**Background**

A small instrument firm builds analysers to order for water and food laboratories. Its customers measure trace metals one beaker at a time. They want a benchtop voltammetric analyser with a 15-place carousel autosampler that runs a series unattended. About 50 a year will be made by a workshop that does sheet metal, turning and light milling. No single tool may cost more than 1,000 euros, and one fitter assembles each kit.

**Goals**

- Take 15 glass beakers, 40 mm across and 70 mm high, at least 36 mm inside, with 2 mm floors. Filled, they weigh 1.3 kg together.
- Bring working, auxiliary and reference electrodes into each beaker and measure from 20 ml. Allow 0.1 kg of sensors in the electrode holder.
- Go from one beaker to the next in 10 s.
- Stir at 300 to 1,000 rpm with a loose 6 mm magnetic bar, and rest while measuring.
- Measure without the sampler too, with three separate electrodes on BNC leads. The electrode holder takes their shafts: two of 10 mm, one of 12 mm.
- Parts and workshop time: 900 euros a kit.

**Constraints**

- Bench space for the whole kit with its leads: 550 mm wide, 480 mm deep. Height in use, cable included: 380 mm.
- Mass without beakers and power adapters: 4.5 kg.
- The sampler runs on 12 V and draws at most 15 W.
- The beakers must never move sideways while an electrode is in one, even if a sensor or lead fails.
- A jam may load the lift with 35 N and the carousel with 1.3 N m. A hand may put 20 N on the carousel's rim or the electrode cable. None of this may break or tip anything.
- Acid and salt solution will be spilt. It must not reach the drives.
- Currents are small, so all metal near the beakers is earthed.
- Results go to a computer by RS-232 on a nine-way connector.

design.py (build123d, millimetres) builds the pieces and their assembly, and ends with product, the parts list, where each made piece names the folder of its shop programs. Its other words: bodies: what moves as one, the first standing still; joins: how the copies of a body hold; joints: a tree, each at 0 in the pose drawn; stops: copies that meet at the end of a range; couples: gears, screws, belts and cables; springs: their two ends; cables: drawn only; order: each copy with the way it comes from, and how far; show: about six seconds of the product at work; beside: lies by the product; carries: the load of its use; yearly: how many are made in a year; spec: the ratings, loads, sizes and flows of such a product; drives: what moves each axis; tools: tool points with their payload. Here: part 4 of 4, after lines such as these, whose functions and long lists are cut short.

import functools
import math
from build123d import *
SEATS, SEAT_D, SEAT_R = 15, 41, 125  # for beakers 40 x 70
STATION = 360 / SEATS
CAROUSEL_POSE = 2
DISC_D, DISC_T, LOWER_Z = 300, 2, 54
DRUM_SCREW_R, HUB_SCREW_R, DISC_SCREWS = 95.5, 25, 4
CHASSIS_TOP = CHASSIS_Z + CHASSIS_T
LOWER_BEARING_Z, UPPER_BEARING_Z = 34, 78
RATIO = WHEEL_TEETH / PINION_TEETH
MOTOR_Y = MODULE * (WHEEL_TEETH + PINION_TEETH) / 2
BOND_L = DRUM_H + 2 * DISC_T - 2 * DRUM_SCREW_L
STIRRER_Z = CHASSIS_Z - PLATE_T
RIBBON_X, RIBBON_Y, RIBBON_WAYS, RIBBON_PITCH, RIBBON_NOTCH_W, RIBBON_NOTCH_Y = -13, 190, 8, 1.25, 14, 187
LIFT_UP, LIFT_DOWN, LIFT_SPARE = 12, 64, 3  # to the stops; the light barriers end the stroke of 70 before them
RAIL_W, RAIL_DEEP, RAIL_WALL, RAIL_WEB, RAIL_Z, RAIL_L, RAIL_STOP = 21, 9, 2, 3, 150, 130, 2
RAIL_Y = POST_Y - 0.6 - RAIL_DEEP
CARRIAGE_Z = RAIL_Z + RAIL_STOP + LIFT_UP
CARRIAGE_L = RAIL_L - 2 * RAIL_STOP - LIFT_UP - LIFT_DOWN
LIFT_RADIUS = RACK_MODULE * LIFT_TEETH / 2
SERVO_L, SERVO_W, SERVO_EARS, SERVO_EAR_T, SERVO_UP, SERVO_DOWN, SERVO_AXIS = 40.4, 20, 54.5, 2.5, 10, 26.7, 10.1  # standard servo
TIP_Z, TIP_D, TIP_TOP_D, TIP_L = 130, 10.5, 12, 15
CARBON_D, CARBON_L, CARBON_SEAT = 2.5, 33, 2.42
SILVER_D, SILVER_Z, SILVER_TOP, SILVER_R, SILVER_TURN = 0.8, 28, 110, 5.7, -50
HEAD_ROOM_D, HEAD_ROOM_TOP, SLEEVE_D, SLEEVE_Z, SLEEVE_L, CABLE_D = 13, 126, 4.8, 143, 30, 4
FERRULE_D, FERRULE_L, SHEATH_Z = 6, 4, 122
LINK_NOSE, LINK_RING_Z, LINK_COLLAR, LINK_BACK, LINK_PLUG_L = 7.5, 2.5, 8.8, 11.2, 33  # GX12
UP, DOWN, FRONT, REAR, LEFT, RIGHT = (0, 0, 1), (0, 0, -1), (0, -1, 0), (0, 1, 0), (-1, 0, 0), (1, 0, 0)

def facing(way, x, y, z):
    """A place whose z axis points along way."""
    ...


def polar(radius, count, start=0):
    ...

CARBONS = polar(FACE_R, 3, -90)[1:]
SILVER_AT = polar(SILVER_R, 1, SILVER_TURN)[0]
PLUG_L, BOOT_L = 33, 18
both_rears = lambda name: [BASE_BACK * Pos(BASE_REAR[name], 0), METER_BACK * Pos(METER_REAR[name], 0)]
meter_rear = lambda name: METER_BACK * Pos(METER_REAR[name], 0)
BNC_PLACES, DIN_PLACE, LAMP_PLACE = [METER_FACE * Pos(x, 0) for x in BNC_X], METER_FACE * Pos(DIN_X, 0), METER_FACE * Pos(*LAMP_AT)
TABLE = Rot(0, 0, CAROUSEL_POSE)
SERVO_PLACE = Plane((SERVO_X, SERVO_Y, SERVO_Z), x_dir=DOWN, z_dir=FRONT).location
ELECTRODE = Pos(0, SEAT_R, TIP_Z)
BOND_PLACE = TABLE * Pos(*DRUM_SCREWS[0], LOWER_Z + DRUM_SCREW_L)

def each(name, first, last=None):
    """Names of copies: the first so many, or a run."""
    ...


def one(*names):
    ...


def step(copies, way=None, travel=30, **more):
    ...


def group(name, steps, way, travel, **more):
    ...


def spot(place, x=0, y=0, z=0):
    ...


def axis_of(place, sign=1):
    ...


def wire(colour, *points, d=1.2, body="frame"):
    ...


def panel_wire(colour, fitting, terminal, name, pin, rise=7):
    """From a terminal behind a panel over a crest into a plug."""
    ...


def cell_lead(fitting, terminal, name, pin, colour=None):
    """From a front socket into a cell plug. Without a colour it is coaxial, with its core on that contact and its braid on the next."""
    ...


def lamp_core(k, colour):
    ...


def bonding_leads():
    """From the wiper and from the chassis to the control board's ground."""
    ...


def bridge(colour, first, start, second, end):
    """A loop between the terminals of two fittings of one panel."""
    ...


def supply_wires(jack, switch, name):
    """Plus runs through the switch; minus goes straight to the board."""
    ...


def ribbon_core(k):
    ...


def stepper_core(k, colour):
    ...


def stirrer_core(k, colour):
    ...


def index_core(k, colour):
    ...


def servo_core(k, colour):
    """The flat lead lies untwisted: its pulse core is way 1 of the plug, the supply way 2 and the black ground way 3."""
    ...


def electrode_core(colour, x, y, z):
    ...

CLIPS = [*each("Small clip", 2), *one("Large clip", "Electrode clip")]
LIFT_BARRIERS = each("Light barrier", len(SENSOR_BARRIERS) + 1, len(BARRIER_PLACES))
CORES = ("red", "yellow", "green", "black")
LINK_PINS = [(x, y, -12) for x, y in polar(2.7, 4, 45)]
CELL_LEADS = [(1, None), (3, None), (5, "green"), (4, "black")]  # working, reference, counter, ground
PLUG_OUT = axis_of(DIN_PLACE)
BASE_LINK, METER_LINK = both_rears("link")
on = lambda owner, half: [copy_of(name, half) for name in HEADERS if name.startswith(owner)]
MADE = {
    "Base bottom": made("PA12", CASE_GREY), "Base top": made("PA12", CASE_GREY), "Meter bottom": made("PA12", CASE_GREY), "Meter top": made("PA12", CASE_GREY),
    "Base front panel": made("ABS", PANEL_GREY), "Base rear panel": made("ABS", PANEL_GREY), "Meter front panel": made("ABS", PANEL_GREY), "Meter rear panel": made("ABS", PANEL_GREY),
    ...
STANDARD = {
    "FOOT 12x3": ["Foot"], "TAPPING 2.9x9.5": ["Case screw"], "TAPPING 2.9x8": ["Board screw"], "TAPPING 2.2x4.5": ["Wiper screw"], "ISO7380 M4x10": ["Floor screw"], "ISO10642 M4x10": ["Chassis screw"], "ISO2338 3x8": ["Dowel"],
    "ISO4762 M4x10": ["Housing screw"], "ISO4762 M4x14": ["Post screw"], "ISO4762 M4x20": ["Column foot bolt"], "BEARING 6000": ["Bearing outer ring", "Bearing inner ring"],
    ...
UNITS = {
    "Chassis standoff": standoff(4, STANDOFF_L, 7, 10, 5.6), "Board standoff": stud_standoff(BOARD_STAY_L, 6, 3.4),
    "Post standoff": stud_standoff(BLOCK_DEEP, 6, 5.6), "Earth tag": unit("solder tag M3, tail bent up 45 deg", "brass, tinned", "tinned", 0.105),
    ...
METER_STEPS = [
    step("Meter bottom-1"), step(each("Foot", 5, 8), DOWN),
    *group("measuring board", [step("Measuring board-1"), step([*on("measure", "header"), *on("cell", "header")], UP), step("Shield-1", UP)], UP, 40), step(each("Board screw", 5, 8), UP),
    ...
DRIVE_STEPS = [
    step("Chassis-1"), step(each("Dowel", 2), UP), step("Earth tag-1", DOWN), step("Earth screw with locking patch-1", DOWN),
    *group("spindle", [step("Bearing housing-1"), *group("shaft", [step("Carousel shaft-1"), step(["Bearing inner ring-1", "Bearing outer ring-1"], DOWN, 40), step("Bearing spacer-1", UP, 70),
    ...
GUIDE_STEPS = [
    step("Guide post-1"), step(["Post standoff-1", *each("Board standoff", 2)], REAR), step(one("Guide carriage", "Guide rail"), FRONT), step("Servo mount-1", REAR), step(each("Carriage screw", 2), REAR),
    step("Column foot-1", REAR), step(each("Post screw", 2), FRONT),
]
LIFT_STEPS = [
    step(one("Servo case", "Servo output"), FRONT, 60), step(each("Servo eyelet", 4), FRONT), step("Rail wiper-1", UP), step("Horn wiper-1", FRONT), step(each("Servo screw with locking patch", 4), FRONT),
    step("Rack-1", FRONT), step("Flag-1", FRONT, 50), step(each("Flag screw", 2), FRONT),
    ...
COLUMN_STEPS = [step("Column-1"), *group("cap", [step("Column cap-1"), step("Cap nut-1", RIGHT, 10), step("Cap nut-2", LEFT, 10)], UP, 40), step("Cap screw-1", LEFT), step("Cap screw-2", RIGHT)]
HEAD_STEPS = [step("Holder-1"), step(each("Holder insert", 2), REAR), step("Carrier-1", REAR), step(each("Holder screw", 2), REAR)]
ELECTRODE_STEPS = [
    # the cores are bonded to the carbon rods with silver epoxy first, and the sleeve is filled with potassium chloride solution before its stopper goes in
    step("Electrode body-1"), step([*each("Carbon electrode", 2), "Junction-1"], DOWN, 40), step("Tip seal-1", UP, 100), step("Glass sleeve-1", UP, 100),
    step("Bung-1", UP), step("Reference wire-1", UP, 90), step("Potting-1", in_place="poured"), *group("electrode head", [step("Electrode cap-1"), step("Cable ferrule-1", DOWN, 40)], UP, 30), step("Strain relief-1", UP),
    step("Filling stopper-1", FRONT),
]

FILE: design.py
# Supply. Sampler: 12 V 1.5 A from its adapter, through the barrel socket, the switch, a slow-blow 1.5 A fuse and a series diode; the switch cuts all drives.
#   12 V: A4988 on the control board, four wires to the stepper; 0.3 A a phase, also at rest, so that it holds the carousel while the electrode is down.
#   5 V, 2 A, from the converter on that board: controller; servo (0.2 A running, 1 A at stall) through the ribbon, a resettable fuse on the column board that ends a stall, and its own lead;
#   stirrer motor (20 ohms: 0.25 A and 2.1 mN m at stall on this rail) through a transistor and two wires, its speed held by its back voltage; index barriers through four wires; three lift barriers through the ribbon.
#   Ground: one lead to the chassis, and through bare lands and screws to motors, post and column; one to the wiper, and through shaft, hub and bonding spring to both discs.
#   Two wipers under the servo's screws carry the earth from the post on to the lift's rail and to the horn.
# Measuring box: 12 V 0.3 A from its adapter, through socket, switch and resettable fuse; 9 V for the amplifiers, 5 V for logic, relays and lamp.
#   The electrode's three cores and screen run to the round socket; the three BNC sockets lie in parallel. From the sockets to the shield the working lead is coaxial in its guard, the reference lead in ground.
#   The link lead joins both units: ready, two serial lines and ground, which the box's earth post earths.
product = {
    "name": "Voltammetric analyzer with carousel autosampler robot",
    "yearly": 50,
    "pieces": {**{name: {"folder": name.lower().replace(" ", "_"), **piece} for name, piece in MADE.items()},
               **{name: {"bought": size} for size, names in STANDARD.items() for name in names}, **UNITS},
    "bodies": {
        "frame": one("Base bottom"),
        "carousel": [*one("Carousel shaft", "Gear wheel", "Wheel pin", "Index wheel", "Hub", "Shaft set screw with locking patch", "Upper disc", "Lower disc", "Drum", "Bonding spring", "Centre foil"),
                     "Dowel-3", *each("Bearing inner ring", 2), *each("Index wheel screw with locking patch", 3),
                     *each("Drum screw with locking patch", 2 * DISC_SCREWS), *each("Hub screw with locking patch", DISC_SCREWS)],
        "stepper rotor": one("Stepper shaft", "Motor pinion", "Pinion set screw with locking patch"),
        "lift": [*one("Guide rail", "Rack", "Carrier", "Flag", "Holder", "Large clip", "Electrode clip", "Electrode body", "Junction", "Tip seal",
                      "Glass sleeve", "Filling stopper", "Bung", "Reference wire", "Potting", "Electrode cap", "Cable ferrule", "Strain relief"),
                 *[copy for name in ("Carrier screw", "Flag screw", "Holder insert", "Holder screw", "Small clip", "Carbon electrode") for copy in each(name, 2)]],
        "servo rotor": [*one("Servo output", "Servo horn", "Horn screw with locking patch", "Lift pinion"), *each("Lift pinion screw with locking patch", 2)],
        "stirrer": [*one("Stirrer motor shaft", "Stirrer rotor", "Rotor set screw with locking patch"), *each("Magnet", 2)],
    },
    "joins": [
        # feet and foils are self-adhesive, inserts are melted in, clinch nuts are swaged, and the electrode's plug latches
        *[[foot, "Base bottom-1" if k < 4 else "Meter bottom-1", "glue"] for k, foot in enumerate(each("Foot", 8))], ["Overlay-1", "Meter top-1", "glue"], ["Centre foil-1", "Upper disc-1", "glue"],
        *[[magnet, "Stirrer rotor-1", "glue"] for magnet in each("Magnet", 2)],
        *[[f"{a}-{k}", f"{b}-1", "press"] for a, b in (("Dowel", "Chassis"), ("Bearing inner ring", "Carousel shaft"), ("Bracket nut", "Sensor bracket"), ("Cap nut", "Column cap"),
                                                      ("Holder insert", "Holder"), ("Carbon electrode", "Electrode body")) for k in (1, 2)],
        *[[f"BNC {a}-{k}", f"BNC {b}-{k}", "press"] for a, b in (("contact", "insulator"), ("insulator", "body")) for k in (1, 2, 3)],
        ["Dowel-3", "Hub-1", "press"], ["Wheel pin-1", "Carousel shaft-1", "press"], ["Wheel pin-1", "Gear wheel-1", "press"],
        ["Circlip-1", "Bearing housing-1", "snap"], ["Suppressor capacitor-1", "Stirrer motor-1", "solder"],
        *[[copy, board_name, "solder"] for owner, board_name in (("control", "Control board-1"), ("measure", "Measuring board-1"), ("cell", "Measuring board-1"), ("sensor", "Sensor board-1")) for copy in on(owner, "header")],
        *[[copy, "Sensor board-1", "solder"] for copy in each("Light barrier", 2)], *[[copy, "Column board-1", "solder"] for copy in (*LIFT_BARRIERS, "Ribbon header-2", "Servo header-1")],
        ["Ribbon header-1", "Control board-1", "solder"], ["Shield-1", "Measuring board-1", "solder"],
        ["Power switch-1", "Base rear panel-1", "snap"], ["Power switch-2", "Meter rear panel-1", "snap"], ["Lamp-1", "Meter front panel-1", "snap"], ["Electrode plug-1", "Electrode socket-1", "press"],
        *[[copy, "Holder-1", "snap"] for copy in CLIPS], ["Electrode clip-1", "Glass sleeve-1", "clamp"], ["Junction-1", "Electrode body-1", "press"], ["Filling stopper-1", "Glass sleeve-1", "press"],
        *[[f"{name}-1", "Potting-1", "glue"] for name in ("Glass sleeve", "Reference wire")], ["Electrode cap-1", "Glass sleeve-1", "glue"], ["Strain relief-1", "Electrode cap-1", "glue"],
    ],
    "joints": [
        {"name": "carousel", "type": "hinge", "on": "frame", "moves": "carousel", "at": [0, 0, UPPER_BEARING_Z], "axis": UP},
        {"name": "stepper rotor", "type": "hinge", "on": "frame", "moves": "stepper rotor", "at": [0, MOTOR_Y, CHASSIS_TOP], "axis": UP},
        {"name": "lift", "type": "slide", "on": "frame", "moves": "lift", "at": [0, RAIL_Y + RAIL_DEEP / 2, CARRIAGE_Z + CARRIAGE_L / 2], "axis": UP, "range": [-LIFT_DOWN, LIFT_UP]},
        {"name": "servo rotor", "type": "hinge", "on": "frame", "moves": "servo rotor", "at": spot(SERVO_PLACE, z=SERVO_UP), "axis": REAR},
        {"name": "stirrer", "type": "hinge", "on": "frame", "moves": "stirrer", "at": [0, SEAT_R, STIRRER_Z], "axis": UP},
    ],
    "stops": [{"joint": "lift", "at": end, "between": one("Guide rail", "Guide carriage")} for end in (-LIFT_DOWN, LIFT_UP)],
    "springs": [{"copy": "Bonding spring-1", "from": ["carousel", spot(BOND_PLACE)], "to": ["carousel", spot(BOND_PLACE, z=BOND_L)]}],
    "couples": [
        {"follows": "stepper rotor", "drive": "carousel", "ratio": -RATIO, "between": one("Motor pinion", "Gear wheel")},
        {"follows": "servo rotor", "drive": "lift", "ratio": math.degrees(1 / LIFT_RADIUS), "between": one("Lift pinion", "Rack")},
    ],
    "drives": [
        # steps reach the carousel's driver only while light passes under the raised vane: a dead barrier, dirt or an open lead stops it
        # the lift starts down only while its bottom barrier, which the raised vane frees, is seen lit
        # without power the friction of the servo's gears holds the lift, and the stepper's cogging through 41 to 1 the carousel
        # the controller is taught the steps from the home notch to the middle of a seat
        {"joint": "carousel", "by": one("Stepper gearbox", "Stepper shaft"), "rated": 0.65, "peak": 1.3, "speed": 20},
        {"joint": "lift", "by": one("Servo case", "Servo output"), "rated": 12, "peak": 35, "speed": 25},
        {"joint": "stirrer", "by": one("Stirrer motor", "Stirrer motor shaft"), "rated": 0.0006, "peak": 0.0021, "speed": 6000},
    ],
    "tools": [{"on": "Electrode body-1", "at": [0, SEAT_R, TIP_Z], "payload_kg": 0.1}, {"on": "Lower disc-1", "at": [0, -SEAT_R, LOWER_Z + DISC_T], "payload_kg": 1.3}],
    "carries": [{"on": one("Lower disc"), "newtons": 13}],
    "beside": one("Meter bottom"),  # the measuring box is a unit of its own on the same bench
    "cables": [
        {"d": CABLE_D, "finish": "#6f6c58 rubber", "through": [
            ["lift", spot(ELECTRODE, z=SHEATH_Z), UP], ["lift", spot(ELECTRODE, z=SLEEVE_Z + SLEEVE_L), UP], ["lift", [-8, 142, 321], (-0.5, 1, 0)], ["lift", [-19, 158, 300], (-0.17, -0.2, -1)],
            ["lift", [-35, 140, 254], (-0.27, 0, -1)], ["frame", [-59, 194, 116], (-0.18, 0.3, -1)], ["frame", [-71, 208, 58], (0, 0.05, -1)], ["frame", [-40, 224, 2.3], (1, 0.2, 0)],
            ["frame", [80, 226, 2.3], (1, -0.1, 0)], ["frame", [122, 187, 2.3], (0.4, -1, 0)], ["frame", [165, 58, 3], (0.3, -1, 0.02)], ["frame", [198, -3, 7], (1, -0.65, 0)],
            ["frame", [265, -30, 9], (1, -0.5, 0.3)], ["frame", [291, -45, 18], (1, 0.16, 0.3)], ["frame", spot(DIN_PLACE, z=PLUG_L + BOOT_L), axis_of(DIN_PLACE, -1)], ["frame", spot(DIN_PLACE, z=PLUG_L - 6), axis_of(DIN_PLACE, -1)]]},
        {"d": CABLE_D, "finish": "#6f6c58 rubber", "through": [  # the link lead lies behind both units
            *[["frame", spot(BASE_LINK, z=z), axis_of(BASE_LINK)] for z in (LINK_PLUG_L - 8, LINK_PLUG_L)], ["frame", [-15, 256, 9], (1, 0.15, -0.4)], ["frame", [30, 257, 2.3], RIGHT],
            ["frame", [110, 255, 2.3], (1, -0.3, 0)], ["frame", [165, 223, 2.3], RIGHT], ["frame", [215, 250, 2.3], (1, 0.7, 0)], ["frame", [247, 264, 2.5], RIGHT], ["frame", [265, 262, 12], (0.3, -0.2, 1)],
            *[["frame", spot(METER_LINK, z=z), axis_of(METER_LINK, -1)] for z in (LINK_PLUG_L, LINK_PLUG_L - 8)]]},
        *[electrode_core(colour, x, y, CARBON_L) for colour, (x, y) in zip(("red", "green"), CARBONS)],
        wire("yellow", (spot(ELECTRODE, *SILVER_AT, SILVER_TOP), UP), (spot(ELECTRODE, 0, -1, SHEATH_Z), UP), d=0.8, body="lift"),
        *[ribbon_core(k) for k in range(RIBBON_WAYS)], *[servo_core(k, colour) for k, colour in ((-1, "black"), (0, "#5a1410"), (1, "#3a2410"))],
        *[core(k, colour) for core in (stepper_core, index_core) for k, colour in enumerate(CORES, 1)], stirrer_core(1, "red"), stirrer_core(2, "black"), *bonding_leads(),
        *[w for name, jack, switch in zip(("control power", "measure power"), both_rears("jack"), both_rears("switch")) for w in supply_wires(jack, switch, name)],
        *[panel_wire(colour, link, pin, name, k) for name, link in zip(("control link", "measure link"), both_rears("link")) for k, (colour, pin) in enumerate(zip(CORES, LINK_PINS), 1)],
        *[panel_wire(colour, meter_rear("serial"), (x, -1.42, -10), "measure serial", k) for k, colour, x in ((1, "black", 5.5), (2, "green", -2.8), (3, "yellow", 0))],
        panel_wire("green", meter_rear("earth"), (0, 0, -11), "measure earth", 1),
        lamp_core(1, "red"), lamp_core(2, "black"),
        *[cell_lead(place, (0, 0, -14), "cell single", *lead) for place, lead in zip(BNC_PLACES, CELL_LEADS)], cell_lead(BNC_PLACES[1], (0, -4, -9), "cell single", *CELL_LEADS[-1]),
        *[bridge("black", a, (4, 0, -9), b, (-4, 0, -9)) for a, b in zip(BNC_PLACES, BNC_PLACES[1:])],
        *[cell_lead(DIN_PLACE, (x, y, -16), "cell combined", *lead) for (x, y), lead in zip(polar(2.7, 4, 135), CELL_LEADS)],
    ],
    "order": [
        step("Base bottom-1"), step(each("Foot", 4), DOWN), step(each("Chassis standoff", 6), UP), step(each("Floor screw", 6), DOWN), step("Earth wiper-1", UP), step(each("Wiper screw", 2), UP),
        *group("control board", [step("Control board-1"), step([*on("control", "header"), "Ribbon header-1"], UP)], UP, 40), step(each("Board screw", 4), UP),
        *group("base rear", [step("Base rear panel-1"), step(one("Supply socket", "Power switch"), REAR), step(one("Supply socket nut", "Link socket"), FRONT), step("Link socket nut-1", REAR)], UP, 50),
        *group("drive", DRIVE_STEPS, UP, 50), step(each("Chassis screw", 6), UP), step("Base front panel-1", UP, 50),
        step([*on("control", "plug"), "Ribbon plug-1"], UP), step("Base top-1", UP, 100), step(each("Case screw", 4), DOWN),
        *group("hub", [step("Hub-1"), step("Dowel-3", UP)], UP, 30), step("Shaft set screw with locking patch-1", axis_of(TABLE * facing(RIGHT, 0, 0, 0))),
        *group("guide", GUIDE_STEPS, UP, 40), step(each("Column foot bolt", 2), UP, 45), *LIFT_STEPS,
        *group("column", COLUMN_STEPS, REAR, 70), step([*each("Column screw", 2), "Wall screw-1"], REAR), step("Column screw-3", LEFT), step("Column screw-4", RIGHT),
        *group("carousel", [step("Drum-1"), step("Upper disc-1", UP), step(each("Drum screw with locking patch", DISC_SCREWS), UP),
                            step("Bonding spring-1", DOWN, 50), step("Lower disc-1", DOWN), step(each("Drum screw with locking patch", DISC_SCREWS + 1, 2 * DISC_SCREWS), DOWN)], None, 0, path=[[0, 0, 58], [0, -330, 0]]),
        step(each("Hub screw with locking patch", DISC_SCREWS), UP), step("Centre foil-1", UP),
        *group("head", HEAD_STEPS, FRONT, 60), step(each("Carrier screw", 2), FRONT), step(CLIPS, UP),
        *group("electrode", ELECTRODE_STEPS, UP, 110),
        *group("meter", METER_STEPS, UP, 60), step(one("Electrode plug", "Plug boot"), PLUG_OUT),
        *[step([f"Link plug-{k}", f"Link plug ring-{k}"], axis_of(link)) for k, link in enumerate((BASE_LINK, METER_LINK), 1)],
    ],
    "show": [
        {"move": {"lift": LIFT_UP - LIFT_SPARE}, "seconds": 0.4}, {"move": {"carousel": STATION - CAROUSEL_POSE}, "seconds": 1.2},
        {"move": {"lift": LIFT_SPARE - LIFT_DOWN}, "seconds": 2.8, "steady": True}, {"move": {"stirrer": 1080}, "seconds": 0.6, "steady": True},
        {"move": {"lift": LIFT_UP - LIFT_SPARE}, "seconds": 2.8, "steady": True}, {"move": {"carousel": 2 * STATION - CAROUSEL_POSE}, "seconds": 1.2},
    ],
    "spec": {"grams": 3700, "volts": 12, "watts": 15,
             "loads": [{"joint": "lift", "newtons": 35}, {"joint": "carousel", "newton_metres": 1.3}]},
}
